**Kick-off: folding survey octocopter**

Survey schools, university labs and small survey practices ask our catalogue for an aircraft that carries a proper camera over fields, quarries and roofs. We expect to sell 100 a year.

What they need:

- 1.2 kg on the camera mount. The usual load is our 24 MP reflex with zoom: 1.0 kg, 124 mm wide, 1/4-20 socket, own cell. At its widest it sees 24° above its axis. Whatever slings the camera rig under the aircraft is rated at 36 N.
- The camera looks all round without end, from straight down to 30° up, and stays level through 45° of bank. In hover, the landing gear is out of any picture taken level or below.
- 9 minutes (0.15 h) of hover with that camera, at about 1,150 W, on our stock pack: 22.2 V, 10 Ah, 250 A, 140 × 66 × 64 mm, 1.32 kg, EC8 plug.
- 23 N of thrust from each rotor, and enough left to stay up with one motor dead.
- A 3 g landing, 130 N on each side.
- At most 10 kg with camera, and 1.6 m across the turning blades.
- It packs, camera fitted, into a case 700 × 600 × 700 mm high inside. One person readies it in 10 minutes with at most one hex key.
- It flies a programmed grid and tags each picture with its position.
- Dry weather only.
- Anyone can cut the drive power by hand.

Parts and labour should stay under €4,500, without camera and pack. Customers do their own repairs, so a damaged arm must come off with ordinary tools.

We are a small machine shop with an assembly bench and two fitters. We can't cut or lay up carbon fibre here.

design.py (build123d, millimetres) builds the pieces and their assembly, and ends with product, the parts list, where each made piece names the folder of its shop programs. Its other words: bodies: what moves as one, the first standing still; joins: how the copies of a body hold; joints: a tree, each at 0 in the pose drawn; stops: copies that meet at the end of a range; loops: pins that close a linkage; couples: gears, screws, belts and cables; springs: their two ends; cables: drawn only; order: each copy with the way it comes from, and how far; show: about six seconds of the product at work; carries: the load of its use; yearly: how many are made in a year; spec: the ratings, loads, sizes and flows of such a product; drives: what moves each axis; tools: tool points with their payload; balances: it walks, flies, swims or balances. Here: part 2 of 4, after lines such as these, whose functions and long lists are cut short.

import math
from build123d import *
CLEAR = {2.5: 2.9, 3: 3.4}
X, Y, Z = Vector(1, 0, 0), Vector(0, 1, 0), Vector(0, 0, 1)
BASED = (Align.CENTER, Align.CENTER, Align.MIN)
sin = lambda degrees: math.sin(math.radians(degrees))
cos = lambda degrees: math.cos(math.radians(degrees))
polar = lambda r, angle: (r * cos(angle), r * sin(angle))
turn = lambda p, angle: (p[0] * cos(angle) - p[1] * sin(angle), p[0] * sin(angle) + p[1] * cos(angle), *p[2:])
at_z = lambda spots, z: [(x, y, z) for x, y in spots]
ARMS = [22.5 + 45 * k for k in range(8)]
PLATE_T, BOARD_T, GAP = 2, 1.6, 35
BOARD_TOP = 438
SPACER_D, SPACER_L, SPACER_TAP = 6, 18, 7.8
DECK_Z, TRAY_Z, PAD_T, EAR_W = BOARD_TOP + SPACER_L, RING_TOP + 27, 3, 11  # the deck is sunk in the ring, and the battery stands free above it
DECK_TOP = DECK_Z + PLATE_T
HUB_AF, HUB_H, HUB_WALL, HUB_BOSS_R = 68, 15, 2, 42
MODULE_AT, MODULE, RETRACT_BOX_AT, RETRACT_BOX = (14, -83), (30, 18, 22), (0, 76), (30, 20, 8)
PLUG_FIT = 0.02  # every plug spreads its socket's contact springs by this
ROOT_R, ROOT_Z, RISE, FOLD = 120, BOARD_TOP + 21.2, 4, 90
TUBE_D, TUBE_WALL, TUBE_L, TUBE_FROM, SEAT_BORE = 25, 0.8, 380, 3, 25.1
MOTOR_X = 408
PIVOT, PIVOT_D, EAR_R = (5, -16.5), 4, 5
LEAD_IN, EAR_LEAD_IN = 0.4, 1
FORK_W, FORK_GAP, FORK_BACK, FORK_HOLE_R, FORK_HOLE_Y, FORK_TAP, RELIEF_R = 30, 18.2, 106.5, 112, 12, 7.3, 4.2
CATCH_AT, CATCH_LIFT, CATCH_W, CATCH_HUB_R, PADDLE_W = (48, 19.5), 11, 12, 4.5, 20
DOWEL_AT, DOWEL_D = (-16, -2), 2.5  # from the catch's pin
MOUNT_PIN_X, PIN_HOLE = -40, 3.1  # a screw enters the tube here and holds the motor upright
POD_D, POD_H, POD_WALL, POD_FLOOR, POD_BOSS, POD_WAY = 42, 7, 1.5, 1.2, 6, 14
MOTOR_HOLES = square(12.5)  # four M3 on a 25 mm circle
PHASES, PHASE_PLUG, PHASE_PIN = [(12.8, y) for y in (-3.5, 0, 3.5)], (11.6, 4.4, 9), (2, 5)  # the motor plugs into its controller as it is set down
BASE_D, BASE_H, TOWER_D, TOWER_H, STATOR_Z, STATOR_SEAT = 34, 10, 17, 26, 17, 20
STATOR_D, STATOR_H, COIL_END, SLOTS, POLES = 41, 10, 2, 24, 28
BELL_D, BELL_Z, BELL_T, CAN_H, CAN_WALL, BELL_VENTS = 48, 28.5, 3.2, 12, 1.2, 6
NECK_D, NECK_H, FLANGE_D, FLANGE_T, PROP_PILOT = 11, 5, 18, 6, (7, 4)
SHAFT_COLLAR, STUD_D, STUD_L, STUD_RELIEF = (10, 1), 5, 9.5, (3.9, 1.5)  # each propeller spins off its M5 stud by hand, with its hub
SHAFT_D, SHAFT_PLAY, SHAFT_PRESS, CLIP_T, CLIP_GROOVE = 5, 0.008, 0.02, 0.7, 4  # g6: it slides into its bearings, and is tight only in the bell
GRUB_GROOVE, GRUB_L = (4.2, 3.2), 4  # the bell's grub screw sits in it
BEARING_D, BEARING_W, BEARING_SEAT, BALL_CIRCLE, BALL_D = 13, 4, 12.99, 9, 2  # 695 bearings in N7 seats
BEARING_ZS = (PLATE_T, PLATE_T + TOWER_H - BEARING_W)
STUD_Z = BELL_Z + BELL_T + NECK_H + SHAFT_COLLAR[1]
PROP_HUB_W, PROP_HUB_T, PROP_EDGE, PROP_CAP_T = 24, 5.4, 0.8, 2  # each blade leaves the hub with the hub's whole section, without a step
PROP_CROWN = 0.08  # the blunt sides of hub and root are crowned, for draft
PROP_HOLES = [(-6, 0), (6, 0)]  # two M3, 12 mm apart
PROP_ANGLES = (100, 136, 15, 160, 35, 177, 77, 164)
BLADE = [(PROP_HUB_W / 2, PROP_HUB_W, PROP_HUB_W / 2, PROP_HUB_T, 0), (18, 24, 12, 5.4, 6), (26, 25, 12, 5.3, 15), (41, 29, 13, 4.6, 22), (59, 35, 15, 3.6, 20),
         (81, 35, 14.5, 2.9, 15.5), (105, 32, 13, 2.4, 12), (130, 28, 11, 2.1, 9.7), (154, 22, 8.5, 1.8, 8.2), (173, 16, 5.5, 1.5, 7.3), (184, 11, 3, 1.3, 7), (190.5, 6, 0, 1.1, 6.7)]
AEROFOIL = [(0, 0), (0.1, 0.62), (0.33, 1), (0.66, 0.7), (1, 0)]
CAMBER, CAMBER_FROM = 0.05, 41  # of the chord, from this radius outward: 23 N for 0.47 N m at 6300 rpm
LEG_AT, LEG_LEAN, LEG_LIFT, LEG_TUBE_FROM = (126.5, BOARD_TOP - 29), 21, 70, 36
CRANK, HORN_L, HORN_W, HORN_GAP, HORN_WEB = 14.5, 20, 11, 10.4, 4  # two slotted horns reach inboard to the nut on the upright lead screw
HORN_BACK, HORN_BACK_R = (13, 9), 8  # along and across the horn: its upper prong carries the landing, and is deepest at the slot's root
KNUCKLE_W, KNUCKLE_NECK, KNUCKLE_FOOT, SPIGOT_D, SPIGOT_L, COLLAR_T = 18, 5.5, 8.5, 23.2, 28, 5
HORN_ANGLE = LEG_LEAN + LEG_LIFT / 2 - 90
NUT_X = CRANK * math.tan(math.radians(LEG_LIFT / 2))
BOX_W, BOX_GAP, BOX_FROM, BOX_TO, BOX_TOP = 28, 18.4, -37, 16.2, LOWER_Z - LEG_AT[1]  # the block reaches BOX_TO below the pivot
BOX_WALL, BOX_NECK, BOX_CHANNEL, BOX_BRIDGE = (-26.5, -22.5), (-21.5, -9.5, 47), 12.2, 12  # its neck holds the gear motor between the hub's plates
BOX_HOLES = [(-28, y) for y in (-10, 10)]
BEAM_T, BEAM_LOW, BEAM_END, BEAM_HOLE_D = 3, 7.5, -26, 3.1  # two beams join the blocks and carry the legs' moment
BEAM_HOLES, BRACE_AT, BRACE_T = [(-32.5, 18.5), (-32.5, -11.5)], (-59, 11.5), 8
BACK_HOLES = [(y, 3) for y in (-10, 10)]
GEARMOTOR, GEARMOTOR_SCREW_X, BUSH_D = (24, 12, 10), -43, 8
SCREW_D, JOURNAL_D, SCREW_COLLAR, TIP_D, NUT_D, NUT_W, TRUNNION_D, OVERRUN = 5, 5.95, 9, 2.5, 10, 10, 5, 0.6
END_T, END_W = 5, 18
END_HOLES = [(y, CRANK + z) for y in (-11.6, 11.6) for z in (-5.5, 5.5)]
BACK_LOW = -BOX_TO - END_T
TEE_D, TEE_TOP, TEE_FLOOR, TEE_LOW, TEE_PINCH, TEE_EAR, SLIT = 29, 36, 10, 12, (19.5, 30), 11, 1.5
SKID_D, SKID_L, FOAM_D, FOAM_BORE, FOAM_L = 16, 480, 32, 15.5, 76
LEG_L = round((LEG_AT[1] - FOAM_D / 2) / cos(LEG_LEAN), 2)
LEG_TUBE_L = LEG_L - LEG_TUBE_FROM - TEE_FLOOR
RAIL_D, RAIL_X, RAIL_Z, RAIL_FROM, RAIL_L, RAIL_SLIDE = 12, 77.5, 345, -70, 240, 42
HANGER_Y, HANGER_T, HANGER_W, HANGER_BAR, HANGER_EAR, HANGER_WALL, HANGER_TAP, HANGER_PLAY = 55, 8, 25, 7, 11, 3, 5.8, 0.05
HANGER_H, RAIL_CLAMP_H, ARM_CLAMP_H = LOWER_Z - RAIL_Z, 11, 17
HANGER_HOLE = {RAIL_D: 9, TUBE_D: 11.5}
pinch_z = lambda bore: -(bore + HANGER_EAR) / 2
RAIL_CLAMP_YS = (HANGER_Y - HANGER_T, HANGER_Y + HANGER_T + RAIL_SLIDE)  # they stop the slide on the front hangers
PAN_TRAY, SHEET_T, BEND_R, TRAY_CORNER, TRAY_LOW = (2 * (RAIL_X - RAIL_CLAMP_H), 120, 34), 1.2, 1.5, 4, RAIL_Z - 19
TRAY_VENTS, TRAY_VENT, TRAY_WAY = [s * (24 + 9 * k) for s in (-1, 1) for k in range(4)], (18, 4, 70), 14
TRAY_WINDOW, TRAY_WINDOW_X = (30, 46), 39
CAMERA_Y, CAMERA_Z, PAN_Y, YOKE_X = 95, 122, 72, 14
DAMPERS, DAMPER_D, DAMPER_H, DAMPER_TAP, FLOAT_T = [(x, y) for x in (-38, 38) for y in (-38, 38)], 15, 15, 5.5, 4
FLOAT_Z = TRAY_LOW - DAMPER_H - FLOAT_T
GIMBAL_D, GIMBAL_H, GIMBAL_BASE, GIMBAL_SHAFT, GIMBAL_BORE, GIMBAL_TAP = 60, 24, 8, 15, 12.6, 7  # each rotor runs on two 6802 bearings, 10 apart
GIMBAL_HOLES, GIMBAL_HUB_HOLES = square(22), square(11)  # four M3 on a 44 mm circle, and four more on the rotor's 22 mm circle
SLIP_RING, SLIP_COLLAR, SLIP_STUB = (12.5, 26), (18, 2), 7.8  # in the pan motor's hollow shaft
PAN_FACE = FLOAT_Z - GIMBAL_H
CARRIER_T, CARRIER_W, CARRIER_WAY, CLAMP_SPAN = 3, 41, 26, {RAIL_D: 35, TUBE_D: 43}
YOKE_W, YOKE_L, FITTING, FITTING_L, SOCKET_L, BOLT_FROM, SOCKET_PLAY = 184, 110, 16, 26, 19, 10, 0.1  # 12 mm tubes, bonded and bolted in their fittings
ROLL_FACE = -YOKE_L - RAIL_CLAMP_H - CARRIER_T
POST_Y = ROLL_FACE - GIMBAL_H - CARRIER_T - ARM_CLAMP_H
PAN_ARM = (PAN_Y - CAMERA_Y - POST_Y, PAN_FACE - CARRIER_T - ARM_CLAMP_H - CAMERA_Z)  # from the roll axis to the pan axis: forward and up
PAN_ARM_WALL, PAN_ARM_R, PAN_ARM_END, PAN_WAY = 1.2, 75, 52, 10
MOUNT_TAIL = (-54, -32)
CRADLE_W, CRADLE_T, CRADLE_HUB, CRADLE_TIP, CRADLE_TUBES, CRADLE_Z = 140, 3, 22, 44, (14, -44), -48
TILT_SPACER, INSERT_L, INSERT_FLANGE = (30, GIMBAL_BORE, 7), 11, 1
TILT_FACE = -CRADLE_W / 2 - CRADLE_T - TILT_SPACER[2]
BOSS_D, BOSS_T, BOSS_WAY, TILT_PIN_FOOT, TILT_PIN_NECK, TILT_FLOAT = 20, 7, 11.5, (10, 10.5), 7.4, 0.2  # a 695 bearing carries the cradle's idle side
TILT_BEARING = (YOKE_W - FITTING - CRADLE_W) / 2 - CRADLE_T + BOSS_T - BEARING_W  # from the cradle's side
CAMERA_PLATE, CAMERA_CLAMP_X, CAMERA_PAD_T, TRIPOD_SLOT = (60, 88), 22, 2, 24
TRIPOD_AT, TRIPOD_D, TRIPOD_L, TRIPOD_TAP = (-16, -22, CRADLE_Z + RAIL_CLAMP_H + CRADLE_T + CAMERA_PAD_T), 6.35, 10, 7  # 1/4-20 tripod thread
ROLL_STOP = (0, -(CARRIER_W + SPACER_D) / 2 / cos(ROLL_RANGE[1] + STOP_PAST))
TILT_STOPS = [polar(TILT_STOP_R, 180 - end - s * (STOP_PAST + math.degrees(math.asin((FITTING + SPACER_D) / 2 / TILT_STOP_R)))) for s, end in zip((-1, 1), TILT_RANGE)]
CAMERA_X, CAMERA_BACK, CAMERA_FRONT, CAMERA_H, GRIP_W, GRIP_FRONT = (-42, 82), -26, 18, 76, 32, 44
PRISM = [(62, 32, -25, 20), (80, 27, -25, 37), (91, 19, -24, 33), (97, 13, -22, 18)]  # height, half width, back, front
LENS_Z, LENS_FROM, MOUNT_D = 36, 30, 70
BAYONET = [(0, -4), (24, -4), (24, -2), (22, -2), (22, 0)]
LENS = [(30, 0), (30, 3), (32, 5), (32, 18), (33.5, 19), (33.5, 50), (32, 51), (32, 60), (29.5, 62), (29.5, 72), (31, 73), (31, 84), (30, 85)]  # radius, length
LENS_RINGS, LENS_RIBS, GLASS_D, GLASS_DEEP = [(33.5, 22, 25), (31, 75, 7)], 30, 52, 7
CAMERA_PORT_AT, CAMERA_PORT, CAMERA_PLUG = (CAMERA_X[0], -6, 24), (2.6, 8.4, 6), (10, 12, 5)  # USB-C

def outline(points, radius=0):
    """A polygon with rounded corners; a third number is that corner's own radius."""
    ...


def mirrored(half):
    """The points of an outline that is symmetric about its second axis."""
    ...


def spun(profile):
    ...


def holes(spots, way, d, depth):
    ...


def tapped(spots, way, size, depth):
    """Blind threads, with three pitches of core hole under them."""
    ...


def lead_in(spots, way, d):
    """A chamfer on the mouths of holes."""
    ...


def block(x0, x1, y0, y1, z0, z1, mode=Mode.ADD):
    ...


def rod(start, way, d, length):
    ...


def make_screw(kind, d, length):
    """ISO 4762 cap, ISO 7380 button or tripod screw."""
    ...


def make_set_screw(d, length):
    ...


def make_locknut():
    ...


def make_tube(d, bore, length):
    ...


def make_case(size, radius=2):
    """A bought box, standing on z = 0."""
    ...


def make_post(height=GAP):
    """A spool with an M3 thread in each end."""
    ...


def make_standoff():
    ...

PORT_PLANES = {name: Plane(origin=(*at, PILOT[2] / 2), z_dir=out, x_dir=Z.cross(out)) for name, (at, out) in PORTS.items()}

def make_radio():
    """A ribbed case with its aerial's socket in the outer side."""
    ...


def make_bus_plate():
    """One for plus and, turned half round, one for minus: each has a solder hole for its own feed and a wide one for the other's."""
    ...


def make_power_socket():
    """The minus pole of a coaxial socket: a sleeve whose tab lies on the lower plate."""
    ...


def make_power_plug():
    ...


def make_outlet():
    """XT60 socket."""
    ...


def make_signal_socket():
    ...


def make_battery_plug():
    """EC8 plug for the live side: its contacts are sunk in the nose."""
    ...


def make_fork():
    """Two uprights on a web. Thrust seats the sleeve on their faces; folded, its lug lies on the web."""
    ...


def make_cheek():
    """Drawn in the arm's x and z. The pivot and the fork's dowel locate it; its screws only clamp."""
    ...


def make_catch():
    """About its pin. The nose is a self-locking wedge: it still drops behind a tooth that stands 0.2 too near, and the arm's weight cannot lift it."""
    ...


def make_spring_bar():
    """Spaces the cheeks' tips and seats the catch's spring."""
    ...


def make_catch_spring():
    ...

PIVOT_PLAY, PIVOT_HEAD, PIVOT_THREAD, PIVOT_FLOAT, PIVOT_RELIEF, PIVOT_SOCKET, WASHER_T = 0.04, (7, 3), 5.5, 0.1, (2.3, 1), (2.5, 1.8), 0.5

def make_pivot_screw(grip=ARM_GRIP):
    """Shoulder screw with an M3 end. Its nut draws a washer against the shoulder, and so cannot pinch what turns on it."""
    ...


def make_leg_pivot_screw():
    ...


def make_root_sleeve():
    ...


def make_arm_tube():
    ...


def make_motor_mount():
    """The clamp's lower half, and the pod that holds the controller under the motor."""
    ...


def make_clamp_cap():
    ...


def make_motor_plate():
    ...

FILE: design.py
def make_controller():
    """Round speed controller, lying on its heat spreader."""
    with BuildPart() as esc:
        Cylinder(POD_D / 2 - POD_WALL - 0.5, 2.4, align=BASED)
        with Locations((0, 0, 2.4)):
            Box(7, 7, 1, align=BASED)
            with Locations(*[(x, y) for y in (-14.5, 14.5) for x in (-4, 0, 4)]):
                Box(3.3, 3.3, 1, align=BASED)
            with Locations((-8.5, 0), (8, 0)):
                Cylinder(2.5, 3, align=BASED)
        block(-15, -12, -4.5, 4.5, 2.4, 5.2)
        with BuildSketch():  # the motor's socket, located by the slot in the motor plate
            with Locations(PHASES[1]):
                SlotOverall(*PHASE_PLUG[:2], rotation=90)
        extrude(amount=(top := POD_H - POD_FLOOR + PLATE_T))
        holes(at_z(PHASES, top), -Z, PHASE_PIN[0] - PLUG_FIT, PHASE_PIN[1] + 0.3)
        holes(at_z(MOTOR_HOLES, 0), Z, POD_BOSS + 0.4, 7)
    return esc.part


def sector(r0, r1, angle, spoke, radius):
    """The window between two spokes of that width, which lie that angle apart about +x."""
    with BuildSketch() as window:
        Circle(r1)
        Circle(r0, mode=Mode.SUBTRACT)
        x0 = spoke / 2 / sin(angle / 2)
        add(outline([(x0, 0), (x0 + 2 * r1 * cos(angle / 2), -2 * r1 * sin(angle / 2)), (x0 + 2 * r1 * cos(angle / 2), 2 * r1 * sin(angle / 2))]), mode=Mode.INTERSECT)
        fillet(vertices().filter_by(lambda v: abs(v.Y) > 0.01), radius)
    return window.sketch


def make_motor_base():
    seat = STATOR_Z - PLATE_T
    with BuildPart() as base:
        revolve(spun([(BEARING_SEAT / 2, 0), (BASE_D / 2, 0), (BASE_D / 2, BASE_H - 1), (BASE_D / 2 - 1, BASE_H), (STATOR_SEAT / 2, BASE_H), (STATOR_SEAT / 2, seat),
                      (TOWER_D / 2 - 0.02, seat), (TOWER_D / 2 - 0.02, TOWER_H - 0.4), (TOWER_D / 2 - 0.42, TOWER_H), (BEARING_SEAT / 2, TOWER_H), (BEARING_SEAT / 2, TOWER_H - BEARING_W),
                      (5.75, TOWER_H - BEARING_W), (5.75, BEARING_W), (BEARING_SEAT / 2, BEARING_W)]), Axis.Z)
        with BuildSketch():
            with PolarLocations(0, 4):
                add(sector(10.5, 15.6, 90, 6, 2.2))
        extrude(amount=BASE_H, mode=Mode.SUBTRACT)
        holes(at_z(MOTOR_HOLES, 0), Z, 3, BASE_H)
    return base.part


def make_stator():
    shoe = STATOR_D / 2 - 0.1
    with BuildPart() as stator:
        with BuildSketch():
            Circle(12.5)
            Circle(TOWER_D / 2, mode=Mode.SUBTRACT)
            with PolarLocations(0, SLOTS):
                add(outline([(12, -0.9), (shoe - 1.2, -0.9), (shoe - 1.2, -2), (shoe, -2), (shoe, 2), (shoe - 1.2, 2), (shoe - 1.2, 0.9), (12, 0.9)]))
        extrude(amount=STATOR_H)
        with Locations((0, 0, -COIL_END)), PolarLocations(0, SLOTS):  # coils
            add(extrude(outline([(12.8, -1.5), (shoe - 1.4, -2.2), (shoe - 1.4, 2.2), (12.8, 1.5)]), STATOR_H + 2 * COIL_END, mode=Mode.PRIVATE))
    return stator.part


def make_magnet_ring():
    inner = BELL_D / 2 - CAN_WALL
    with BuildPart() as ring:
        add(make_tube(BELL_D, 2 * inner, CAN_H))
        with Locations((0, 0, 0.5)), PolarLocations(inner - 0.85, POLES):
            Box(2, 3.8, STATOR_H, align=BASED)
    return ring.part


BELL_SPIGOT, BELL_RECESS, BELL_RECESS_R, BELL_BOSS, BELL_EDGE = 1.3, 1.2, 21, 8, 1.2
BELL_SPIGOT_R, BELL_TOP = BELL_D / 2 - CAN_WALL - 0.03, BELL_T + NECK_H
GRUB_Z = BELL_T + 2.2


def make_bell():
    """From the shoulder that the magnet ring lies on."""
    spigot, top = BELL_SPIGOT_R, BELL_TOP
    with BuildPart() as bell:
        revolve(spun([(SHAFT_D / 2, 0), (BELL_BOSS / 2, 0), (BELL_BOSS / 2, BELL_RECESS), (BELL_RECESS_R, BELL_RECESS), (BELL_RECESS_R, -BELL_SPIGOT), (spigot, -BELL_SPIGOT),
                      (spigot, 0), (BELL_D / 2, 0), (BELL_D / 2, BELL_T - BELL_EDGE), (BELL_D / 2 - BELL_EDGE, BELL_T), (NECK_D / 2, BELL_T), (NECK_D / 2, top), (SHAFT_D / 2, top)]), Axis.Z)
        lead_in([(0, 0, top)], -Z, SHAFT_D)
        with BuildSketch():
            with PolarLocations(0, BELL_VENTS):
                add(sector(11, 20, 360 / BELL_VENTS, 5, 2.2))
        extrude(amount=BELL_T, mode=Mode.SUBTRACT)
        holes([(0, NECK_D / 2, GRUB_Z)], -Y, 3, NECK_D / 2)
    return bell.part


def make_shaft():
    """Pressed into the bell down to its collar. The stud has a right-hand thread on an anticlockwise motor and a left-hand one on a clockwise motor, so the drive tightens the hub."""
    r, seat, groove, under = (SHAFT_D - SHAFT_PLAY) / 2, (SHAFT_D + SHAFT_PRESS) / 2, BEARING_ZS[0], STUD_Z - SHAFT_COLLAR[1]
    (neck, wide), tip = STUD_RELIEF, STUD_Z + STUD_L
    with BuildPart() as shaft:
        revolve(spun([(0, 0), (r - 0.3, 0), (r, 0.3), (r, groove - CLIP_T - 0.05), (CLIP_GROOVE / 2, groove - CLIP_T - 0.05), (CLIP_GROOVE / 2, groove), (r, groove),
                      (r, BELL_Z), (seat, BELL_Z), (seat, under), (SHAFT_COLLAR[0] / 2, under), (SHAFT_COLLAR[0] / 2, STUD_Z), (neck / 2, STUD_Z), (neck / 2, STUD_Z + wide),
                      (STUD_D / 2, STUD_Z + wide), (STUD_D / 2, tip - 0.5), (STUD_D / 2 - 0.5, tip), (0, tip)]), Axis.Z)
        with BuildSketch(Plane.XY.offset(BELL_Z + GRUB_Z)):
            Circle(SHAFT_D)
            Circle(GRUB_GROOVE[0] / 2, mode=Mode.SUBTRACT)
        extrude(amount=GRUB_GROOVE[1] / 2, both=True, mode=Mode.SUBTRACT)
    return shaft.part


def make_prop_hub():
    """Threaded to suit its stud. It stays screwed to its propeller, and the two are balanced as one."""
    with BuildPart() as hub:
        Cylinder(FLANGE_D / 2, FLANGE_T, align=BASED)
        Cylinder(PROP_PILOT[0] / 2 - 0.02, FLANGE_T + PROP_PILOT[1], align=BASED)
        chamfer(hub.edges().group_by(Axis.Z)[-1], 0.3)
        holes([(0, 0, 0)], Z, STUD_D, FLANGE_T + PROP_PILOT[1])
        lead_in([(0, 0, 0)], Z, STUD_D)
        holes(at_z(PROP_HOLES, 0), Z, 3, FLANGE_T)
    return hub.part


def make_inner_ring():
    with BuildPart() as ring:
        add(make_tube(7.6, SHAFT_D, BEARING_W))
        with Locations((0, 0, BEARING_W / 2)):
            Torus(BALL_CIRCLE / 2, BALL_D / 2 + 0.02, mode=Mode.SUBTRACT)
    return ring.part


def make_outer_ring():
    with BuildPart() as ring:
        revolve(spun([(3.85, 0.3), (5.6, 0.3), (5.6, 0), (BEARING_D / 2, 0), (BEARING_D / 2, BEARING_W), (5.6, BEARING_W), (5.6, BEARING_W - 0.3), (3.85, BEARING_W - 0.3)]), Axis.Z)
        with Locations((0, 0, BEARING_W / 2)):  # the row of balls
            Torus(BALL_CIRCLE / 2, BALL_D / 2)
    return ring.part


def make_e_clip():
    with BuildPart() as clip:
        add(make_tube(9, CLIP_GROOVE, CLIP_T))
        block(0, 5, -1.7, 1.7, 0, CLIP_T, Mode.SUBTRACT)
    return clip.part


def faired(r):
    """How far the hub's section has become the aerofoil at that radius, from 0 to 1."""
    return min(1, max(0, (r - BLADE[0][0]) / (CAMBER_FROM - BLADE[0][0])))


def arch(r, u):
    """The mean line's rise over the chord, at the share u of the chord from the leading edge."""
    return CAMBER * faired(r) * 4 * u * (1 - u)


def blade_section(r, chord, lead, thick, angle, hand):
    blunt = (thick - PROP_EDGE) * (1 - faired(r)) ** 2
    edge, crown = PROP_EDGE + blunt, hand * PROP_CROWN * blunt * Y
    spot = lambda u, rise: Vector(r, hand * (y := lead - u * chord * cos(angle)), y * math.tan(math.radians(angle)) + chord * arch(r, u) + rise)
    back, face = ([spot(u, side * (edge + f * (thick - edge)) / 2) for u, f in AEROFOIL] for side in (1, -1))
    nose, tail = [face[0], spot(0, 0) + crown, back[0]], [back[-1], spot(1, 0) - crown, face[-1]]
    steps = [u for u, f in AEROFOIL]
    return Face(Wire([Edge.make_spline(back, parameters=steps), Edge.make_spline(tail), Edge.make_spline(face, parameters=steps), Edge.make_spline(nose)]))


def propeller(hand):
    """About the middle of its hub; hand 1 turns anticlockwise from above."""
    sections = [blade_section(*row, hand) for row in BLADE]
    with BuildPart() as prop:
        extrude(sections[0], PROP_HUB_W, -X)
        blade = loft(sections, mode=Mode.PRIVATE)
        with PolarLocations(0, 2):
            add(blade)
        holes([(0, 0, -PROP_HUB_T)], Z, PROP_PILOT[0], 2 * PROP_HUB_T)
        holes(at_z(PROP_HOLES, -PROP_HUB_T), Z, 3.2, 2 * PROP_HUB_T)
    return prop.part


def make_propeller_ccw():
    return propeller(1)


def make_propeller_cw():
    return propeller(-1)


def make_prop_cap():
    with BuildPart() as cap:
        Cylinder(FLANGE_D / 2 + 0.5, PROP_CAP_T, align=BASED)
        holes(at_z(PROP_HOLES, 0), Z, 3.2, PROP_CAP_T)
    return cap.part


# ---------------------------------------------------------------- retracts and legs
def make_retract_housing():
    """A deep block, open below. The nut's trunnions run in the upright slots of its two walls; the gear motor stands in its neck."""
    (back, front, top), floor, ceiling = BOX_NECK, -BOX_WALL[0], -BOX_WALL[1]
    with BuildPart() as box:
        with BuildSketch(Plane.XZ):
            add(outline([(BOX_FROM, -BOX_TO), (1, -BOX_TO, 4), (8.5, -3, 9), (-5, floor), (front, floor + 6, 6), (front, top, 1), (back, top, 1), (back, BOX_TOP), (BOX_FROM, BOX_TOP)]))
            with Locations((-CRANK, -BOX_TO)):
                SlotOverall(2 * (BOX_TO + NUT_X + TRUNNION_D / 2 + OVERRUN), TRUNNION_D + 0.1, rotation=90, mode=Mode.SUBTRACT)
        extrude(amount=BOX_W / 2, both=True)
        extrude(Plane.YZ.offset(back) * outline(mirrored([(BOX_GAP / 2, -30), (BOX_GAP / 2, ceiling, 3.1)])), 40, mode=Mode.SUBTRACT)
        extrude(Plane.YZ.offset(BOX_FROM) * outline(mirrored([(BOX_CHANNEL / 2, -30), (BOX_CHANNEL / 2, BOX_BRIDGE, 3.2)])), back - BOX_FROM, mode=Mode.SUBTRACT)
        extrude(Plane.YZ.offset(-CRANK - GEARMOTOR[2] / 2) * outline(mirrored([(BOX_CHANNEL / 2, floor, 2.6), (BOX_CHANNEL / 2, top + 1)])), 40, mode=Mode.SUBTRACT)
        holes([(-CRANK, 0, ceiling)], Z, BUSH_D, floor - ceiling + 1)
        holes([(0, -BOX_W / 2, 0)], Y, PIVOT_D, BOX_W)
        holes([(-CRANK, BOX_W / 2, -GEARMOTOR_SCREW_X)], -Y, 3, BOX_W / 2)
        tapped(at_z(BOX_HOLES, BOX_TOP), -Z, 3, FORK_TAP)
        tapped([(-z, y, -BOX_TO) for y, z in END_HOLES], Z, 2.5, 6)
        tapped([(BOX_FROM, y, z) for y, z in BACK_HOLES], X, 3, FORK_TAP)
        for s in (-1, 1):
            upper, lower = [(x, s * BOX_W / 2, z) for x, z in BEAM_HOLES]
            tapped([upper], -s * Y, 3, SPACER_TAP)
            holes([lower], -s * Y, 3, BOX_W / 2)
    return box.part


def make_retract_plate():
    """Drawn in y and in the height over the pivot. It ties the block's walls, and shuts the screw's room on the inboard side."""
    with BuildPart() as plate:
        extrude(outline(mirrored([(BOX_W / 2 - 0.2, BACK_LOW), (BOX_W / 2 - 0.2, BOX_TOP - 0.4)]), 1.5), PLATE_T)
        holes(at_z(BACK_HOLES, 0), Z, CLEAR[3], PLATE_T)
    return plate.part


BEAM_SPOTS = mirrored([(LEG_AT[0] + x, z) for x, z in BEAM_HOLES + [BRACE_AT]])


def make_leg_beam():
    """Drawn in x and in the height over the legs' pivots. Its ends drop to the foot of each block; its middle dips under the power hub's screws."""
    end, drop = LEG_AT[0] + BEAM_END, LEG_AT[0] + BOX_FROM - PLATE_T
    with BuildPart() as beam:
        extrude(outline(mirrored([(22, BEAM_LOW - 2.5, 10), (36, BEAM_LOW, 10), (drop - 9, BEAM_LOW, 6), (drop, BEAM_LOW - 9, 6), (drop, BACK_LOW, 2), (end - 2, BACK_LOW, 2), (end, -BOX_TO, 2),
                                  (end, BOX_TOP, 2), (26, BOX_TOP, 10), (17, BOX_TOP - 2.5, 10)])), BEAM_T)
        holes(at_z(BEAM_SPOTS, 0), Z, BEAM_HOLE_D, BEAM_T)
    return beam.part


def make_beam_brace():
    """Ties both beams to the lower plate, against a leg's fore-and-aft moment"""
    with BuildPart() as brace:
        block(-BRACE_T / 2, BRACE_T / 2, -BOX_W / 2, BOX_W / 2, BEAM_LOW, BOX_TOP)
        tapped([(0, y, BOX_TOP) for _, y in BOX_HOLES], -Z, 3, FORK_TAP)
        for s in (-1, 1):
            tapped([(0, s * BOX_W / 2, BRACE_AT[1])], -s * Y, 3, SPACER_TAP)
    return brace.part


def make_end_block():
    with BuildPart() as end:
        extrude(Plane.YZ * outline(mirrored([(BOX_W / 2 + 0.5, CRANK - END_W / 2), (BOX_W / 2 + 0.5, CRANK + END_W / 2)]), 1), END_T)
        holes([(0, y, z) for y, z in END_HOLES], X, CLEAR[2.5] - 0.2, END_T)
        holes([(0, 0, CRANK)], X, TIP_D + 0.1, END_T)
    return end.part


def make_bush():
    with BuildPart() as bush:
        revolve(spun([(3, 1), (6, 1), (6, 0), (BUSH_D / 2 + 0.01, 0), (BUSH_D / 2 + 0.01, -3), (3, -3)]), Axis.Z)
    return bush.part


GEARMOTOR_X = BOX_WALL[0] - 2.2  # the gearbox's face
SCREW_FROM, COLLAR_FROM, COLLAR_TO, THREAD_TO, SCREW_TO = BOX_WALL[0], BOX_WALL[1] + 1, -17.5, BOX_TO - 0.1, BOX_TO + END_T
SCREW_GRUB_X, SHAFT_HOLE_TO = -19.8, -18.2


def make_lead_screw():
    """Along z, which points down in the retract."""
    with BuildPart() as screw:
        revolve(spun([(0, SHAFT_HOLE_TO), (1.525, SHAFT_HOLE_TO), (1.525, SCREW_FROM), (JOURNAL_D / 2 - 0.3, SCREW_FROM), (JOURNAL_D / 2, SCREW_FROM + 0.3), (JOURNAL_D / 2, COLLAR_FROM),
                      (SCREW_COLLAR / 2, COLLAR_FROM), (SCREW_COLLAR / 2, COLLAR_TO), (SCREW_D / 2, COLLAR_TO), (SCREW_D / 2, THREAD_TO - 0.5), (SCREW_D / 2 - 0.5, THREAD_TO),
                      (TIP_D / 2, THREAD_TO), (TIP_D / 2, SCREW_TO - 0.3), (TIP_D / 2 - 0.3, SCREW_TO), (0, SCREW_TO)]), Axis.Z)
        holes([(0, SCREW_COLLAR / 2, SCREW_GRUB_X)], -Y, 2, SCREW_COLLAR / 2)
    return screw.part


TRUNNION_L = BOX_W - 0.4


def make_barrel_nut():
    with BuildPart() as nut:
        Cylinder(NUT_D / 2, NUT_W)
        Cylinder(TRUNNION_D / 2, TRUNNION_L)
        holes([(-NUT_D, 0, 0)], X, SCREW_D, 2 * NUT_D)
        holes([(0, 0, TRUNNION_L / 2)], -Z, 2.05, 1)  # for the end switches' magnet
    return nut.part


def make_gearmotor_case():
    """Along x, from the gearbox's face."""
    length, w, h = GEARMOTOR
    with BuildPart() as case:
        block(-9, 0, -w / 2, w / 2, -h / 2, h / 2)
        with BuildSketch(Plane.YZ):
            Circle(w / 2)
            Rectangle(w, h, mode=Mode.INTERSECT)
        extrude(amount=-length)
        holes([(0, 0, 0)], -X, 3.05, 5)
    return case.part


def make_gearmotor_shaft():
    with BuildPart() as shaft:
        rod((-4.9, 0, 0), X, 3, 14.9)
        block(2, 10, -2, 2, 1, 2, Mode.SUBTRACT)
    return shaft.part


def make_end_switches():
    with BuildPart() as strip:
        block(-15, 15, 0, 1, -5, 5)
        for x in (-NUT_X - 2, NUT_X + 2):  # each switches 2 mm before the magnet faces it
            block(x - 2, x + 2, 1, 2.5, -1.5, 1.5)
    return strip.part

def make_knuckle():
    """About the leg's pivot, the leg along -z."""
    collar, bend = COLLAR_T - LEG_TUBE_FROM, KNUCKLE_NECK * math.tan(math.radians(HORN_ANGLE / 2))
    horn = lambda along, across: turn((across, along), -HORN_ANGLE)
    with BuildPart() as knuckle:
        with BuildSketch(Plane.XZ):
            add(outline([(-KNUCKLE_FOOT, collar), (KNUCKLE_FOOT, collar), (KNUCKLE_FOOT, collar + 8, 10), (KNUCKLE_NECK, -bend, KNUCKLE_NECK), (*horn(*HORN_BACK), HORN_BACK_R),
                         (*horn(HORN_L, HORN_W / 2), 1), (*horn(HORN_L, -HORN_W / 2), 1), (-KNUCKLE_NECK, bend, 3.2), (-KNUCKLE_FOOT, collar + 8, 10)]))
            with Locations(horn(HORN_L, 0)):
                SlotOverall(2 * (HORN_L - CRANK) + TRUNNION_D + 0.6, TRUNNION_D + 0.1, rotation=90 - HORN_ANGLE, mode=Mode.SUBTRACT)
        extrude(amount=KNUCKLE_W / 2, both=True)
        block(-30, 30, -HORN_GAP / 2, HORN_GAP / 2, HORN_WEB, 30, Mode.SUBTRACT)
        end = -LEG_TUBE_FROM - SPIGOT_L
        revolve(spun([(0, collar), (TUBE_D / 2, collar), (TUBE_D / 2, -LEG_TUBE_FROM), (SPIGOT_D / 2, -LEG_TUBE_FROM), (SPIGOT_D / 2, end + 0.4), (SPIGOT_D / 2 - 0.4, end),
                      (9.5, end), (9.5, -LEG_TUBE_FROM), (0, -LEG_TUBE_FROM)]), Axis.Z)
        holes([(0, -KNUCKLE_W / 2, 0)], Y, PIVOT_D, KNUCKLE_W)
    return knuckle.part


def make_leg_tube():
    return make_tube(TUBE_D, TUBE_D - 2 * TUBE_WALL, LEG_TUBE_L)


TEE_EAR_LOW, TEE_EDGE, TEE_KEEL, TEE_LEAD_IN = 25, 1, 5.5, 0.7
TEE_SAW_D, TEE_SAW_AT = 63, (19, 43)  # the slit ends in the saw's arc just over the seat's floor, so that the whole seat closes on the leg


def make_tee():
    """About the skid's axis, the leg along +z. Two slopes keep it 3 mm off the ground, which is the foam's stroke."""
    with BuildPart() as tee:
        rod((0, 0, -TEE_LOW), Z, TEE_D, TEE_LOW + TEE_TOP)
        chamfer(tee.edges().sort_by(Axis.Z)[0], TEE_EDGE)
        for s in (-1, 1):
            extrude(Plane.XZ * outline([(s * TEE_KEEL, -TEE_LOW), (s * TEE_D, -TEE_LOW), (s * TEE_D, TEE_D - TEE_KEEL - TEE_LOW)]), TEE_D, both=True, mode=Mode.SUBTRACT)
        with BuildSketch(Plane.XY.offset(TEE_EAR_LOW)):
            Circle(TEE_D / 2)
            add(outline([(0, -TEE_EAR / 2), (TEE_PINCH[0] + 4, -TEE_EAR / 2, 1), (TEE_PINCH[0] + 4, TEE_EAR / 2, 1), (0, TEE_EAR / 2)]))
            fillet(vertices().filter_by(lambda v: 10 < v.X < TEE_D / 2), 3.2)
        extrude(amount=TEE_TOP - TEE_EAR_LOW)
        holes([(0, 0, TEE_TOP)], -Z, SEAT_BORE, TEE_TOP - TEE_FLOOR)
        chamfer(tee.faces().sort_by(Axis.Z)[-1].inner_wires().edges(), TEE_LEAD_IN)
        holes([(0, -TEE_D, 0)], Y, SKID_D + 0.1, 2 * TEE_D)
        holes([(TEE_SAW_AT[0], -SLIT / 2, TEE_SAW_AT[1])], Y, TEE_SAW_D, SLIT)
        holes([(TEE_PINCH[0], 0, TEE_PINCH[1])], -Y, CLEAR[3], TEE_EAR / 2)
        holes([(TEE_PINCH[0], 0, TEE_PINCH[1])], Y, 3, TEE_EAR / 2)
        holes([(0, 0, 0)], Z, CLEAR[3], TEE_FLOOR)
        holes([(0, 0, 0)], -Z, 3, TEE_LOW)
    return tee.part


def make_skid():
    with BuildPart() as skid:
        rod((0, -SKID_L / 2, 0), Y, SKID_D, SKID_L)
        holes([(0, -SKID_L / 2, 0)], Y, SKID_D - 2 * TUBE_WALL, SKID_L)
        holes([(0, 0, SKID_D)], -Z, CLEAR[3], 2 * SKID_D)
    return skid.part


def make_skid_sleeve():
    return make_tube(FOAM_D, FOAM_BORE, FOAM_L)


def make_skid_plug():
    r = SKID_D / 2 - TUBE_WALL + 0.2
    with BuildPart() as plug:
        revolve(spun([(0, -10), (r - 1, -10), (r, -9), (r, 0), (SKID_D / 2, 0), (SKID_D / 2, 7, 3), (0, 7)]), Axis.Z)
    return plug.part


# ---------------------------------------------------------------- rails and gimbal
def tube_clamp(bore, height, side, windows=()):
    """A slit clamp about a tube that runs along y, fixed by two M3 threads in its top. side: its outline from the ears up."""
    low = pinch_z(bore) - 3.5
    with BuildPart() as clamp:
        with BuildSketch(Plane.XZ):
            add(outline(mirrored([(HANGER_EAR / 2, low, 1), *side])))
            for window in windows:
                add(outline(mirrored(window), 3), mode=Mode.SUBTRACT)
        extrude(amount=HANGER_T / 2, both=True)
        holes([(0, -HANGER_T / 2, 0)], Y, bore + HANGER_PLAY, HANGER_T)
        block(-SLIT / 2, SLIT / 2, -HANGER_T, HANGER_T, low, 0, Mode.SUBTRACT)
        holes([(0, 0, pinch_z(bore))], X, CLEAR[3], HANGER_EAR / 2)
        holes([(0, 0, pinch_z(bore))], -X, 3, HANGER_EAR / 2)
        tapped([(s * HANGER_HOLE[bore], 0, height) for s in (-1, 1)], -Z, 3, HANGER_TAP)
    return clamp.part


RAIL_RING, ARM_RING = RAIL_D / 2 + HANGER_WALL, TUBE_D / 2 + HANGER_WALL
RAIL_JAW = [(HANGER_EAR / 2, -7.5, 2.5), (RAIL_RING, -4, 4)]


def make_hanger():
    return tube_clamp(RAIL_D, HANGER_H, [*RAIL_JAW, (RAIL_RING, 18, 20), (HANGER_W / 2, HANGER_H - HANGER_BAR, 20), (HANGER_W / 2, HANGER_H)],
                      [[(4.5, 11), (5.5, 41)], [(6, 46), (7.5, HANGER_H - 11)]])


def make_rail_clamp():
    return tube_clamp(RAIL_D, RAIL_CLAMP_H, [*RAIL_JAW, (RAIL_RING, -1, 2.5), (HANGER_W / 2, RAIL_CLAMP_H - HANGER_BAR - 1, 1), (HANGER_W / 2, RAIL_CLAMP_H)])


def make_arm_clamp():
    return tube_clamp(TUBE_D, ARM_CLAMP_H, [(HANGER_EAR / 2, -14.5, 2.5), (ARM_RING, -8, 12), (ARM_RING, ARM_CLAMP_H)])


def make_rail():
    return make_tube(RAIL_D, RAIL_D - 2 * TUBE_WALL, RAIL_L)


def make_tube_plug(d, wall):
    r = d / 2 - wall + 0.2
    with BuildPart() as plug:
        revolve(spun([(0, -8), (r - 1, -8), (r, -7), (r, 0), (d / 2, 0), (d / 2, 2, 1.5), (0, 2)]), Axis.Z)
    return plug.part


TRAY_DAMPERS = [(x, y + PAN_Y) for x, y in DAMPERS]
TRAY_SCREWS = [(y, RAIL_Z - TRAY_LOW + s * HANGER_HOLE[RAIL_D]) for y in RAIL_CLAMP_YS for s in (-1, 1)]


def channel(width):
    """The tray's section between two opposite walls."""
    w, high = width / 2, PAN_TRAY[2]
    return outline(mirrored([(w, 0, BEND_R + SHEET_T), (w, high), (w - SHEET_T, high), (w - SHEET_T, SHEET_T, BEND_R)]))


def make_payload_tray():
    """From the middle of its rear edge: a floor with four walls bent up, open at the corners."""
    wide, long, high = PAN_TRAY
    with BuildPart() as tray:
        extrude(Plane.XZ.offset(-long / 2) * channel(wide), long / 2 - TRAY_CORNER, both=True)
        extrude(Plane.YZ * Pos(long / 2, 0) * channel(long), wide / 2 - TRAY_CORNER, both=True)
        fillet(tray.edges().group_by(Axis.Z)[-1].filter_by(lambda e: e.length < 2 * SHEET_T), TRAY_CORNER)
        with BuildSketch(Plane.XZ):
            with Locations(*[(x, RAIL_Z - TRAY_LOW) for x in TRAY_VENTS]):
                SlotOverall(*TRAY_VENT[:2], rotation=180 - TRAY_VENT[2])
        extrude(amount=-long, mode=Mode.SUBTRACT)
        with BuildSketch():
            with Locations((-TRAY_WINDOW_X, PAN_Y), (TRAY_WINDOW_X, PAN_Y)):
                RectangleRounded(*TRAY_WINDOW, TRAY_CORNER)
        extrude(amount=SHEET_T, mode=Mode.SUBTRACT)
        holes([(-wide / 2, y, z) for y, z in TRAY_SCREWS], X, CLEAR[3], wide)
        holes(at_z(TRAY_DAMPERS, 0), Z, CLEAR[3], SHEET_T)
        holes([(0, PAN_Y, 0)], Z, TRAY_WAY, SHEET_T)
    return tray.part


def make_tray_grommet():
    r = TRAY_WAY / 2
    half = [(r - 2, -1.5, 1), (r + 2, -1.5, 1), (r + 2, 0), (r, 0)]
    with BuildPart() as grommet:
        revolve(spun(half + [(p[0], SHEET_T - p[1], *p[2:]) for p in half[::-1]]), Axis.Z)
    return grommet.part


def make_cable_bush():
    r = GIMBAL_BORE / 2 + 0.2
    with BuildPart() as bush:
        revolve(spun([(r - 2, -1.5, 1), (r + 2, -1.5, 1), (r + 2, 0), (r, 0), (r, CARRIER_T, 0.5), (r - 2, CARRIER_T, 1)]), Axis.Z)
    return bush.part


def make_floating_plate():
    reach = DAMPERS[-1][0]
    with BuildPart() as plate:
        extrude(outline([turn(p, a) for a in range(0, 360, 90) for p in [(GIMBAL_D / 2 - 2, 0, 25), (reach + 12, reach - 1, 7), (reach - 1, reach + 12, 7)]]), FLOAT_T)
        holes([(0, 0, 0)], Z, GIMBAL_BORE, FLOAT_T)
        holes(at_z(DAMPERS + GIMBAL_HOLES, 0), Z, CLEAR[3], FLOAT_T)
    return plate.part


def make_damper():
    """A waisted rubber mount, bonded to a steel nut plate at each end."""
    r = DAMPER_D / 2
    with BuildPart() as damper:
        revolve(spun([(0, 0), (r, 0), (r, 2), (r - 2, DAMPER_H / 2, 8), (r, DAMPER_H - 2), (r, DAMPER_H), (0, DAMPER_H)]), Axis.Z)
        holes([(0, 0, 0)], Z, 3, DAMPER_TAP)
        holes([(0, 0, DAMPER_H)], -Z, 3, DAMPER_TAP)
    return damper.part


def make_gimbal_stator():
    r, shaft, bore = GIMBAL_D / 2, GIMBAL_SHAFT / 2, GIMBAL_BORE / 2
    with BuildPart() as stator:
        revolve(spun([(bore, 0), (r - 0.8, 0), (r, 0.8), (r, GIMBAL_BASE), (shaft, GIMBAL_BASE), (shaft, GIMBAL_H - 0.5), (bore, GIMBAL_H - 0.5)]), Axis.Z)
        holes(at_z(GIMBAL_HOLES, 0), Z, 3, GIMBAL_TAP)
    return stator.part


def make_gimbal_rotor():
    r, bore, low = GIMBAL_D / 2, GIMBAL_SHAFT / 2 + 0.03, GIMBAL_BASE + 0.3
    with BuildPart() as rotor:
        revolve(spun([(bore, low), (r, low), (r, GIMBAL_H - 3), (r - 3, GIMBAL_H), (bore, GIMBAL_H)]), Axis.Z)
        holes(at_z(GIMBAL_HOLES + GIMBAL_HUB_HOLES, GIMBAL_H), -Z, 3, GIMBAL_TAP)
        with BuildSketch(Plane.XY.offset(GIMBAL_H)):
            with PolarLocations(0, 4):
                add(sector(17, 24, 90, 10, 2.2))
        extrude(amount=-2, mode=Mode.SUBTRACT)
    return rotor.part


def make_slip_ring():
    """From the floating plate's top."""
    with BuildPart() as ring:
        rod((0, 0, 0), -Z, *SLIP_RING)
        rod((0, 0, 0), Z, *SLIP_COLLAR)
        holes([(0, 0, -SLIP_RING[1])], Z, SLIP_STUB + 0.06, SLIP_RING[1] / 2 + 0.1)
    return ring.part


def make_slip_ring_rotor():
    with BuildPart() as rotor:
        rod((0, 0, -SLIP_RING[1] / 2), -Z, SLIP_STUB, FLOAT_T + GIMBAL_H + CARRIER_T - SLIP_RING[1] / 2)
    return rotor.part


clamp_holes = lambda bore: [(s * HANGER_HOLE[bore], e * CLAMP_SPAN[bore]) for e in (-1, 1) for s in (-1, 1)]


def carrier(bore, way, more=()):
    """A motor is screwed to its underside, and two clamps for a tube along y to its top."""
    with BuildPart() as plate:
        end = (HANGER_HOLE[bore] + 5, CLAMP_SPAN[bore] + 6)
        extrude(outline(mirrored([(end[0], -end[1]), (CARRIER_W / 2, -GIMBAL_D / 2), (CARRIER_W / 2, GIMBAL_D / 2), end]), 4), CARRIER_T)
        holes([(0, 0, 0)], Z, way, CARRIER_T)
        holes(at_z([*GIMBAL_HOLES, *clamp_holes(bore), *more], 0), Z, CLEAR[3], CARRIER_T)
    return plate.part


def make_pan_carrier():
    return carrier(TUBE_D, SLIP_STUB + 0.2)


def make_roll_carrier():
    return carrier(TUBE_D, CARRIER_WAY, [ROLL_STOP])


def make_bar_carrier():
    return carrier(RAIL_D, CARRIER_WAY)


def make_pan_arm():
    """One bent tube, from the roll axis. The leads run inside it."""
    reach, rise = PAN_ARM
    with BuildPart() as arm:
        with BuildLine(Plane.YZ) as path:
            FilletPolyline((0, -PAN_ARM_END), (0, rise), (reach + PAN_ARM_END, rise), radius=PAN_ARM_R)
        with BuildSketch(Plane.XY.offset(-PAN_ARM_END)):
            Circle(TUBE_D / 2)
            Circle(TUBE_D / 2 - PAN_ARM_WALL, mode=Mode.SUBTRACT)
        sweep(path=path.line)
        holes([(0, 0, 0)], Y, PAN_WAY, TUBE_D)
        holes([(0, reach, rise)], Z, PAN_WAY, TUBE_D)
    return arm.part


SOCKET_FLOOR = FITTING_L - SOCKET_L
ROLL_BAR_L, SIDE_TUBE_L = YOKE_W - 2 * SOCKET_FLOOR, YOKE_L - SOCKET_FLOOR + MOUNT_TAIL[0] + SOCKET_L
CORNER_BOLTS, MOUNT_BOLT = [(SOCKET_FLOOR + BOLT_FROM, 0), (0, SOCKET_FLOOR + BOLT_FROM)], MOUNT_TAIL[0] + SOCKET_L - BOLT_FROM


def yoke_tube(length):
    with BuildPart() as tube:
        rod((0, 0, 0), X, RAIL_D, length)
        holes([(0, 0, 0)], X, RAIL_D - 2 * TUBE_WALL, length)
        holes([(x, 0, -RAIL_D) for x in (BOLT_FROM, length - BOLT_FROM)], Z, PIN_HOLE, 2 * RAIL_D)
    return tube.part


def make_roll_bar():
    return yoke_tube(ROLL_BAR_L)


def make_side_tube():
    return yoke_tube(SIDE_TUBE_L)


def make_yoke_corner():
    """From where the axes of its two sockets cross."""
    w = FITTING / 2
    with BuildPart() as corner:
        extrude(outline([(-w, -w, w), (FITTING_L, -w, 1), (FITTING_L, w, 1), (w, w, 3.5), (w, FITTING_L, 1), (-w, FITTING_L, 1)]), w, both=True)
        for along in (X, Y):
            holes([along * FITTING_L], -along, RAIL_D + SOCKET_PLAY, SOCKET_L)
        holes(at_z(CORNER_BOLTS, -w), Z, CLEAR[3], FITTING)
    return corner.part


def tilt_mount(d, low, high, tube_z):
    """A disc about the tilt axis (z), and a tail toward -x with the socket for a side tube."""
    w, (end, root) = FITTING / 2, MOUNT_TAIL
    with BuildPart() as mount:
        with BuildSketch(Plane.XY.offset(low)):
            Circle(d / 2)
            add(outline([(end, -w), (0, -w), (0, w), (end, w)]))
            fillet(vertices().filter_by(lambda v: end < v.X < 0 and abs(v.Y) > 1), 4.5)
        extrude(amount=high - low)
        block(end, root, -w, w, low, tube_z + w)
        holes([(end, 0, tube_z)], X, RAIL_D + SOCKET_PLAY, SOCKET_L)
        holes([(MOUNT_BOLT, -w, tube_z)], Y, CLEAR[3], FITTING)
    return mount.part


MOUNT_TUBE_Z = GIMBAL_H - TILT_FACE - YOKE_W / 2


def make_tilt_motor_mount():
    with BuildPart() as mount:
        add(tilt_mount(GIMBAL_D, -CARRIER_T, 0, MOUNT_TUBE_Z))
        with BuildSketch():
            Circle(GIMBAL_BORE / 2)
            with PolarLocations(0, 4):
                add(sector(13, 25, 90, 10, 3))
        extrude(amount=-CARRIER_T, mode=Mode.SUBTRACT)
        holes(at_z(GIMBAL_HOLES, 0), -Z, CLEAR[3], CARRIER_T)
    return mount.part


def make_tilt_bearing_mount():
    with BuildPart() as mount:
        add(tilt_mount(BOSS_D, 0, BOSS_T, FITTING / 2))
        holes([(0, 0, 0)], Z, BOSS_WAY, BOSS_T)
        holes([(0, 0, BOSS_T)], -Z, BEARING_SEAT, BEARING_W)
    return mount.part


TILT_GROOVE = TILT_BEARING + BEARING_W + TILT_FLOAT
TILT_PIN_L = TILT_GROOVE + 2.3


def make_tilt_pin():
    r, (foot, high), shoulder, groove = (SHAFT_D - SHAFT_PLAY) / 2, TILT_PIN_FOOT, TILT_BEARING - TILT_FLOAT, TILT_GROOVE + CLIP_T + 0.05
    with BuildPart() as pin:
        revolve(spun([(0, 0), (foot / 2, 0), (foot / 2, high), (TILT_PIN_NECK / 2, high), (TILT_PIN_NECK / 2, shoulder), (r, shoulder), (r, TILT_GROOVE), (CLIP_GROOVE / 2, TILT_GROOVE),
                      (CLIP_GROOVE / 2, groove), (r, groove), (r, TILT_PIN_L - 0.3), (r - 0.3, TILT_PIN_L), (0, TILT_PIN_L)]), Axis.Z)
        tapped([(0, 0, 0)], Z, 3, HANGER_TAP)
    return pin.part


def make_tilt_spacer():
    with BuildPart() as spacer:
        add(make_tube(*TILT_SPACER))
        holes(at_z(GIMBAL_HUB_HOLES, 0), Z, CLEAR[3], TILT_SPACER[2])
    return spacer.part


CRADLE_HOLES = [(y, CRADLE_Z) for y in CRADLE_TUBES]
DRIVEN_HOLES, IDLE_HOLES = CRADLE_HOLES + GIMBAL_HUB_HOLES, CRADLE_HOLES + TILT_STOPS + [(0, 0)]


def cradle_side(screws, way=0):
    """Drawn in y and z from the tilt axis: a hub, and a foot with a pointed toe that takes the two cross tubes."""
    r, low, heel = CRADLE_HUB, CRADLE_Z - 8, CRADLE_TUBES[1] - 14
    with BuildPart() as side:
        with BuildSketch():
            add(outline([(heel, low, 7), (CRADLE_TIP + 6, low, 2), (r, CRADLE_Z + 12, 15), (r - 4, r + 1, 15), (-12, r + 1, 14)]))
            add(outline([(-33, CRADLE_Z + 3), (4, CRADLE_Z + 3), (8, -r), (-20, -r)], 4), mode=Mode.SUBTRACT)
            if way:
                Circle(way / 2, mode=Mode.SUBTRACT)
        extrude(amount=CRADLE_T)
        holes(at_z(screws, 0), Z, CLEAR[3], CRADLE_T)
    return side.part


def make_driven_side():
    return cradle_side(DRIVEN_HOLES, GIMBAL_BORE)


def make_idle_side():
    return cradle_side(IDLE_HOLES)


CRADLE_TUBE_L, INSERT_D = CRADLE_W - 2 * INSERT_FLANGE, RAIL_D - 2 * TUBE_WALL - 0.2


def make_cradle_tube():
    return make_tube(RAIL_D, RAIL_D - 2 * TUBE_WALL, CRADLE_TUBE_L)


def make_tube_insert():
    r = INSERT_D / 2
    with BuildPart() as insert:
        revolve(spun([(0, 0), (RAIL_D / 2, 0), (RAIL_D / 2, INSERT_FLANGE), (r, INSERT_FLANGE), (r, INSERT_L - LEAD_IN), (r - LEAD_IN, INSERT_L), (0, INSERT_L)]), Axis.Z)
        holes([(0, 0, 0)], Z, 3, INSERT_L)
    return insert.part


CAMERA_PLATE_HOLES = [(x, y + s * HANGER_HOLE[RAIL_D]) for y in CRADLE_TUBES for x in (-CAMERA_CLAMP_X, CAMERA_CLAMP_X) for s in (-1, 1)]


def camera_seat(thick, hole):
    """The camera slides in the slot until it balances about the tilt axis."""
    with BuildPart() as seat:
        with BuildSketch():
            with Locations((0, sum(CRADLE_TUBES) / 2)):
                RectangleRounded(*CAMERA_PLATE, 5)
            with Locations((0, TRIPOD_AT[1])):
                SlotOverall(TRIPOD_SLOT, TRIPOD_D + 0.25, rotation=90, mode=Mode.SUBTRACT)
        extrude(amount=thick)
        holes(at_z(CAMERA_PLATE_HOLES, 0), Z, hole, thick)
    return seat.part


def make_camera_plate():
    return camera_seat(CRADLE_T, CLEAR[3])


def make_camera_pad():
    return camera_seat(CAMERA_PAD_T, 7)


def make_spacer(length):
    with BuildPart() as spacer:
        Cylinder(SPACER_D / 2, length, align=BASED)
        holes([(0, 0, 0)], Z, 3, SPACER_TAP)
        holes([(0, 0, length)], -Z, 3, SPACER_TAP)
    return spacer.part


def make_camera():
    """A reflex body: sloping shoulders, grip, prism with flash and shoe, eyepiece, dials and buttons."""
    (left, right), top = CAMERA_X, PRISM[-1][0]
    with BuildPart() as grip:
        extrude(Plane.YZ.offset(right - GRIP_W - 0.5) * outline([(0, 0.5), (GRIP_FRONT - 2, 0.5, 13), (GRIP_FRONT, CAMERA_H - 13, 14), (0, CAMERA_H - 3)]), GRIP_W)
        fillet((grip.edges().group_by(Axis.X)[0] + grip.edges().group_by(Axis.X)[-1]).filter_by(lambda e: e.center().Y > 1), 11)
    with BuildPart() as prism:
        for z, half, back, front in PRISM:
            with BuildSketch(Plane.XY.offset(z)):
                add(outline(mirrored([(half, back, 4), (half * 0.85, front, 8)])))
        loft()
    with BuildPart() as throat:
        revolve(spun([*BAYONET, (0, 0)]), Axis.Z)
    with BuildPart() as camera:
        extrude(Plane.XZ.offset(-CAMERA_FRONT) * outline([(left, 0, 8), (right, 0, 8), (right, CAMERA_H - 5, 14), (0, CAMERA_H + 1, 60), (left, CAMERA_H - 7, 16)]), CAMERA_FRONT - CAMERA_BACK)
        fillet(camera.edges().group_by(Axis.Y)[0] + camera.edges().group_by(Axis.Y)[-1], 6)
        add([grip.part, prism.part])
        rod((0, 0, LENS_Z), Y, MOUNT_D, LENS_FROM)
        add(Plane(origin=(0, LENS_FROM, LENS_Z), z_dir=Y) * throat.part, mode=Mode.SUBTRACT)
        block(-10, 10, -21, -2, top - 1, top + 2.5)  # flash shoe
        block(-7, 7, -21, -4, top + 0.5, top + 2.5, Mode.SUBTRACT)
        with BuildSketch(Plane.XZ.offset(-CAMERA_BACK - 4)):  # eyepiece
            with Locations((0, 79)):
                RectangleRounded(32, 22, 5)
                RectangleRounded(18, 12, 2, mode=Mode.SUBTRACT)
        extrude(amount=9)
        for (x, y), d, high in (((41, -3), 21, CAMERA_H + 6), ((66, -15), 17, CAMERA_H)):  # fluted mode and command dials
            rod((x, y, CAMERA_H - 10), Z, d, high - CAMERA_H + 10)
            holes([(x + u, y + v, high) for u, v in (polar(d / 2 + 0.3, 15 + 30 * k) for k in range(12))], -Z, 2, 3)
        rod((right - GRIP_W / 2, 27, CAMERA_H - 13), (0, 0.25, 1), 13, 5)  # switch ring and shutter button
        rod((right - GRIP_W / 2, 27, CAMERA_H - 13), (0, 0.25, 1), 8, 6.5)
        for x in (59, 70):
            rod((x, 12, CAMERA_H - 10), Z, 5, 7)
        rod((left + 7, CAMERA_FRONT - 4, 56), Y, 7, 7)  # lens release
        rod((58, CAMERA_BACK + 1, 28), -Y, 20, 3)  # four-way pad
        for x, z in ((50, 50), (64, 50), (50, 11)):
            rod((x, CAMERA_BACK + 1, z), -Y, 6, 2.2)
        holes([(0, 0, 0)], Z, TRIPOD_D, TRIPOD_TAP)
        with Locations(Plane(origin=CAMERA_PORT_AT, z_dir=X, x_dir=Y).location):
            Box(*CAMERA_PORT, align=BASED, mode=Mode.SUBTRACT)
    return camera.part


def make_lens():
    """Along z from the bayonet, with ribbed zoom and focus rings."""
    length = LENS[-1][1]
    with BuildPart() as lens:
        revolve(spun([*BAYONET, *LENS, (GLASS_D / 2 + 2, length), (GLASS_D / 2, length - GLASS_DEEP), (0, length - GLASS_DEEP)]), Axis.Z)
        for r, start, wide in LENS_RINGS:
            with Locations((0, 0, start)), PolarLocations(r, LENS_RIBS, 180 / LENS_RIBS):
                Box(1.2, 1.6, wide, align=BASED, mode=Mode.SUBTRACT)
    return lens.part


def make_lens_glass():
    with BuildPart() as glass:
        revolve(spun([(0, 0), (GLASS_D / 2, 0), (GLASS_D / 2, 1), (GLASS_D / 4, 5, 70), (0, 5)]), Axis.Z)
    return glass.part


def make_camera_plug():
    with BuildPart() as plug:
        add(make_case(CAMERA_PLUG))
        with Locations((0, 0, -CAMERA_PORT[2])):
            Box(CAMERA_PORT[0] + PLUG_FIT, *CAMERA_PORT[1:], align=BASED)
    return plug.part


# ---------------------------------------------------------------- places
def facing(point, way, x_dir=None):
    """At that point, with z along way: a screw's head lies that way."""
    return Plane(origin=point, z_dir=way, x_dir=x_dir).location


EIGHT = range(8)
STATION = [Rot(0, 0, a) for a in ARMS]
ARM = [s * Pos(ROOT_R, 0, ROOT_Z) * Rot(0, -RISE, 0) for s in STATION]
TIP = [a * Pos(MOTOR_X, 0, 0) for a in ARM]
ROTOR = [t * Rot(0, 0, a) for t, a in zip(TIP, PROP_ANGLES)]
CATCH = [a * Pos(CATCH_AT[0], 0, CATCH_AT[1]) for a in ARM]
RETRACT = [Rot(0, 0, a) * Pos(LEG_AT[0], 0, LEG_AT[1]) for a in (0, 180)]
LEG = [r * Rot(0, -LEG_LEAN, 0) for r in RETRACT]
FOOT = [leg * Pos(0, 0, -LEG_L) for leg in LEG]
DRIVE = [r * facing((0, 0, 0), -X, -Z) for r in RETRACT]
LEAD = [v * facing((0, 0, CRANK), X, -Y) for v in DRIVE]
NUT = [v * facing((-NUT_X, 0, CRANK), Y, X) for v in DRIVE]
HANGERS = [Pos(x, y, RAIL_Z) * Rot(0, 0, 180 * (x < 0)) for x in (RAIL_X, -RAIL_X) for y in (-HANGER_Y, HANGER_Y)]
RAIL_CLAMPS = [facing((s * RAIL_X, y, RAIL_Z), -s * X, -Z) for s in (1, -1) for y in RAIL_CLAMP_YS]
CROSS = Pos(0, CAMERA_Y, CAMERA_Z)
YOKE = CROSS * Pos(YOKE_X, 0, 0)
on_tilt_axis = lambda x: YOKE * facing((x, 0, 0), X, Y)
POST = CROSS * Pos(0, POST_Y, 0)
GIMBAL = [facing((0, PAN_Y, FLOAT_Z), -Z, X), CROSS * facing((0, ROLL_FACE - GIMBAL_H, 0), Y, X), on_tilt_axis(TILT_FACE - GIMBAL_H)]
CARRIERS = [(facing((0, PAN_Y, PAN_FACE), -Z, X), TUBE_D), (CROSS * facing((0, ROLL_FACE - GIMBAL_H, 0), -Y, X), TUBE_D), (CROSS * facing((0, ROLL_FACE, 0), Y, -Z), RAIL_D)]
clamps_on = lambda place, bore, height: [place * facing((0, e * CLAMP_SPAN[bore], CARRIER_T + height), -Z, X) for e in (-1, 1)]
ARM_CLAMPS, BAR_CLAMPS = [c for pair in CARRIERS[:2] for c in clamps_on(*pair, ARM_CLAMP_H)], clamps_on(*CARRIERS[2], RAIL_CLAMP_H)
CRADLE_CLAMPS = [YOKE * facing((TRIPOD_AT[0] + x, y, CRADLE_Z), Z, s * Y) for y, s in zip(CRADLE_TUBES, (1, -1)) for x in (-CAMERA_CLAMP_X, CAMERA_CLAMP_X)]
CORNERS = [YOKE * Pos(-YOKE_W / 2, -YOKE_L, 0), YOKE * Pos(YOKE_W / 2, -YOKE_L, 0) * Rot(0, 0, 90)]
YOKE_BOLTS = [c * Pos(*p, 0) for c in CORNERS for p in CORNER_BOLTS] + [YOKE * Pos(s * YOKE_W / 2, MOUNT_BOLT, 0) for s in (-1, 1)]
IDLE = on_tilt_axis(CRADLE_W / 2 + CRADLE_T)
CAMERA_SEAT = YOKE * Pos(TRIPOD_AT[0], 0, CRADLE_Z + RAIL_CLAMP_H)
CAMERA = YOKE * Pos(TRIPOD_AT)
SENSOR = (18, 12, 4)  # under the camera plate
SOCKET_Z = BOARD_TOP + HUB_H / 2
PLUG_Z = BOARD_TOP + MODULE[2] + 8
PILOT_Z = DECK_TOP + PAD_T
PILOT_PLUGS = {name: Pos(0, 0, PILOT_Z) * plane.location for name, plane in PORT_PLANES.items()}
CHEEK_Y = FORK_W / 2 + PLATE_T

if __name__ == "__main__":
    m3x4, m3x6, m3x8, m3x10, m3x12, m3x16, m3x25 = (make_screw("button", 3, n) for n in (4, 6, 8, 10, 12, 16, 25))
    m25x6, cap25x10, cap3x10, cap3x22, washer = make_screw("button", 2.5, 6), make_screw("cap", 2.5, 10), make_screw("cap", 3, 10), make_screw("cap", 3, 22), make_tube(7, 3.2, WASHER_T)
    locknut, pin_screw, grub, motor_grub, small_grub = make_locknut(), make_set_screw(3, 10), make_set_screw(3, GRUB_L), make_set_screw(3, 8), make_set_screw(2, 3)
    post, standoff, bus, socket, plug, outlet, signal = make_post(), make_standoff(), make_bus_plate(), make_power_socket(), make_power_plug(), make_outlet(), make_signal_socket()
    fork, cheek, catch, bar, spring, pivot, dowel = make_fork(), make_cheek(), make_catch(), make_spring_bar(), make_catch_spring(), make_pivot_screw(), make_tube(DOWEL_D, 0, 2 * CHEEK_Y)

    sleeve, tube, mount, cap, motor_plate, esc = make_root_sleeve(), make_arm_tube(), make_motor_mount(), make_clamp_cap(), make_motor_plate(), make_controller()
    base, stator, magnets, bell, shaft, inner, outer, clip = make_motor_base(), make_stator(), make_magnet_ring(), make_bell(), make_shaft(), make_inner_ring(), make_outer_ring(), make_e_clip()
    ccw, cw, prop_cap, ec8, radio = make_propeller_ccw(), make_propeller_cw(), make_prop_cap(), make_battery_plug(), make_radio()
    housing, end_block, bush, lead_screw, nut, magnet = make_retract_housing(), make_end_block(), make_bush(), make_lead_screw(), make_barrel_nut(), make_tube(2, 0, 1)
    gear_case, gear_shaft, switches, knuckle, leg_pivot = make_gearmotor_case(), make_gearmotor_shaft(), make_end_switches(), make_knuckle(), make_leg_pivot_screw()
    leg_tube, tee, skid, foam, skid_plug = make_leg_tube(), make_tee(), make_skid(), make_skid_sleeve(), make_skid_plug()
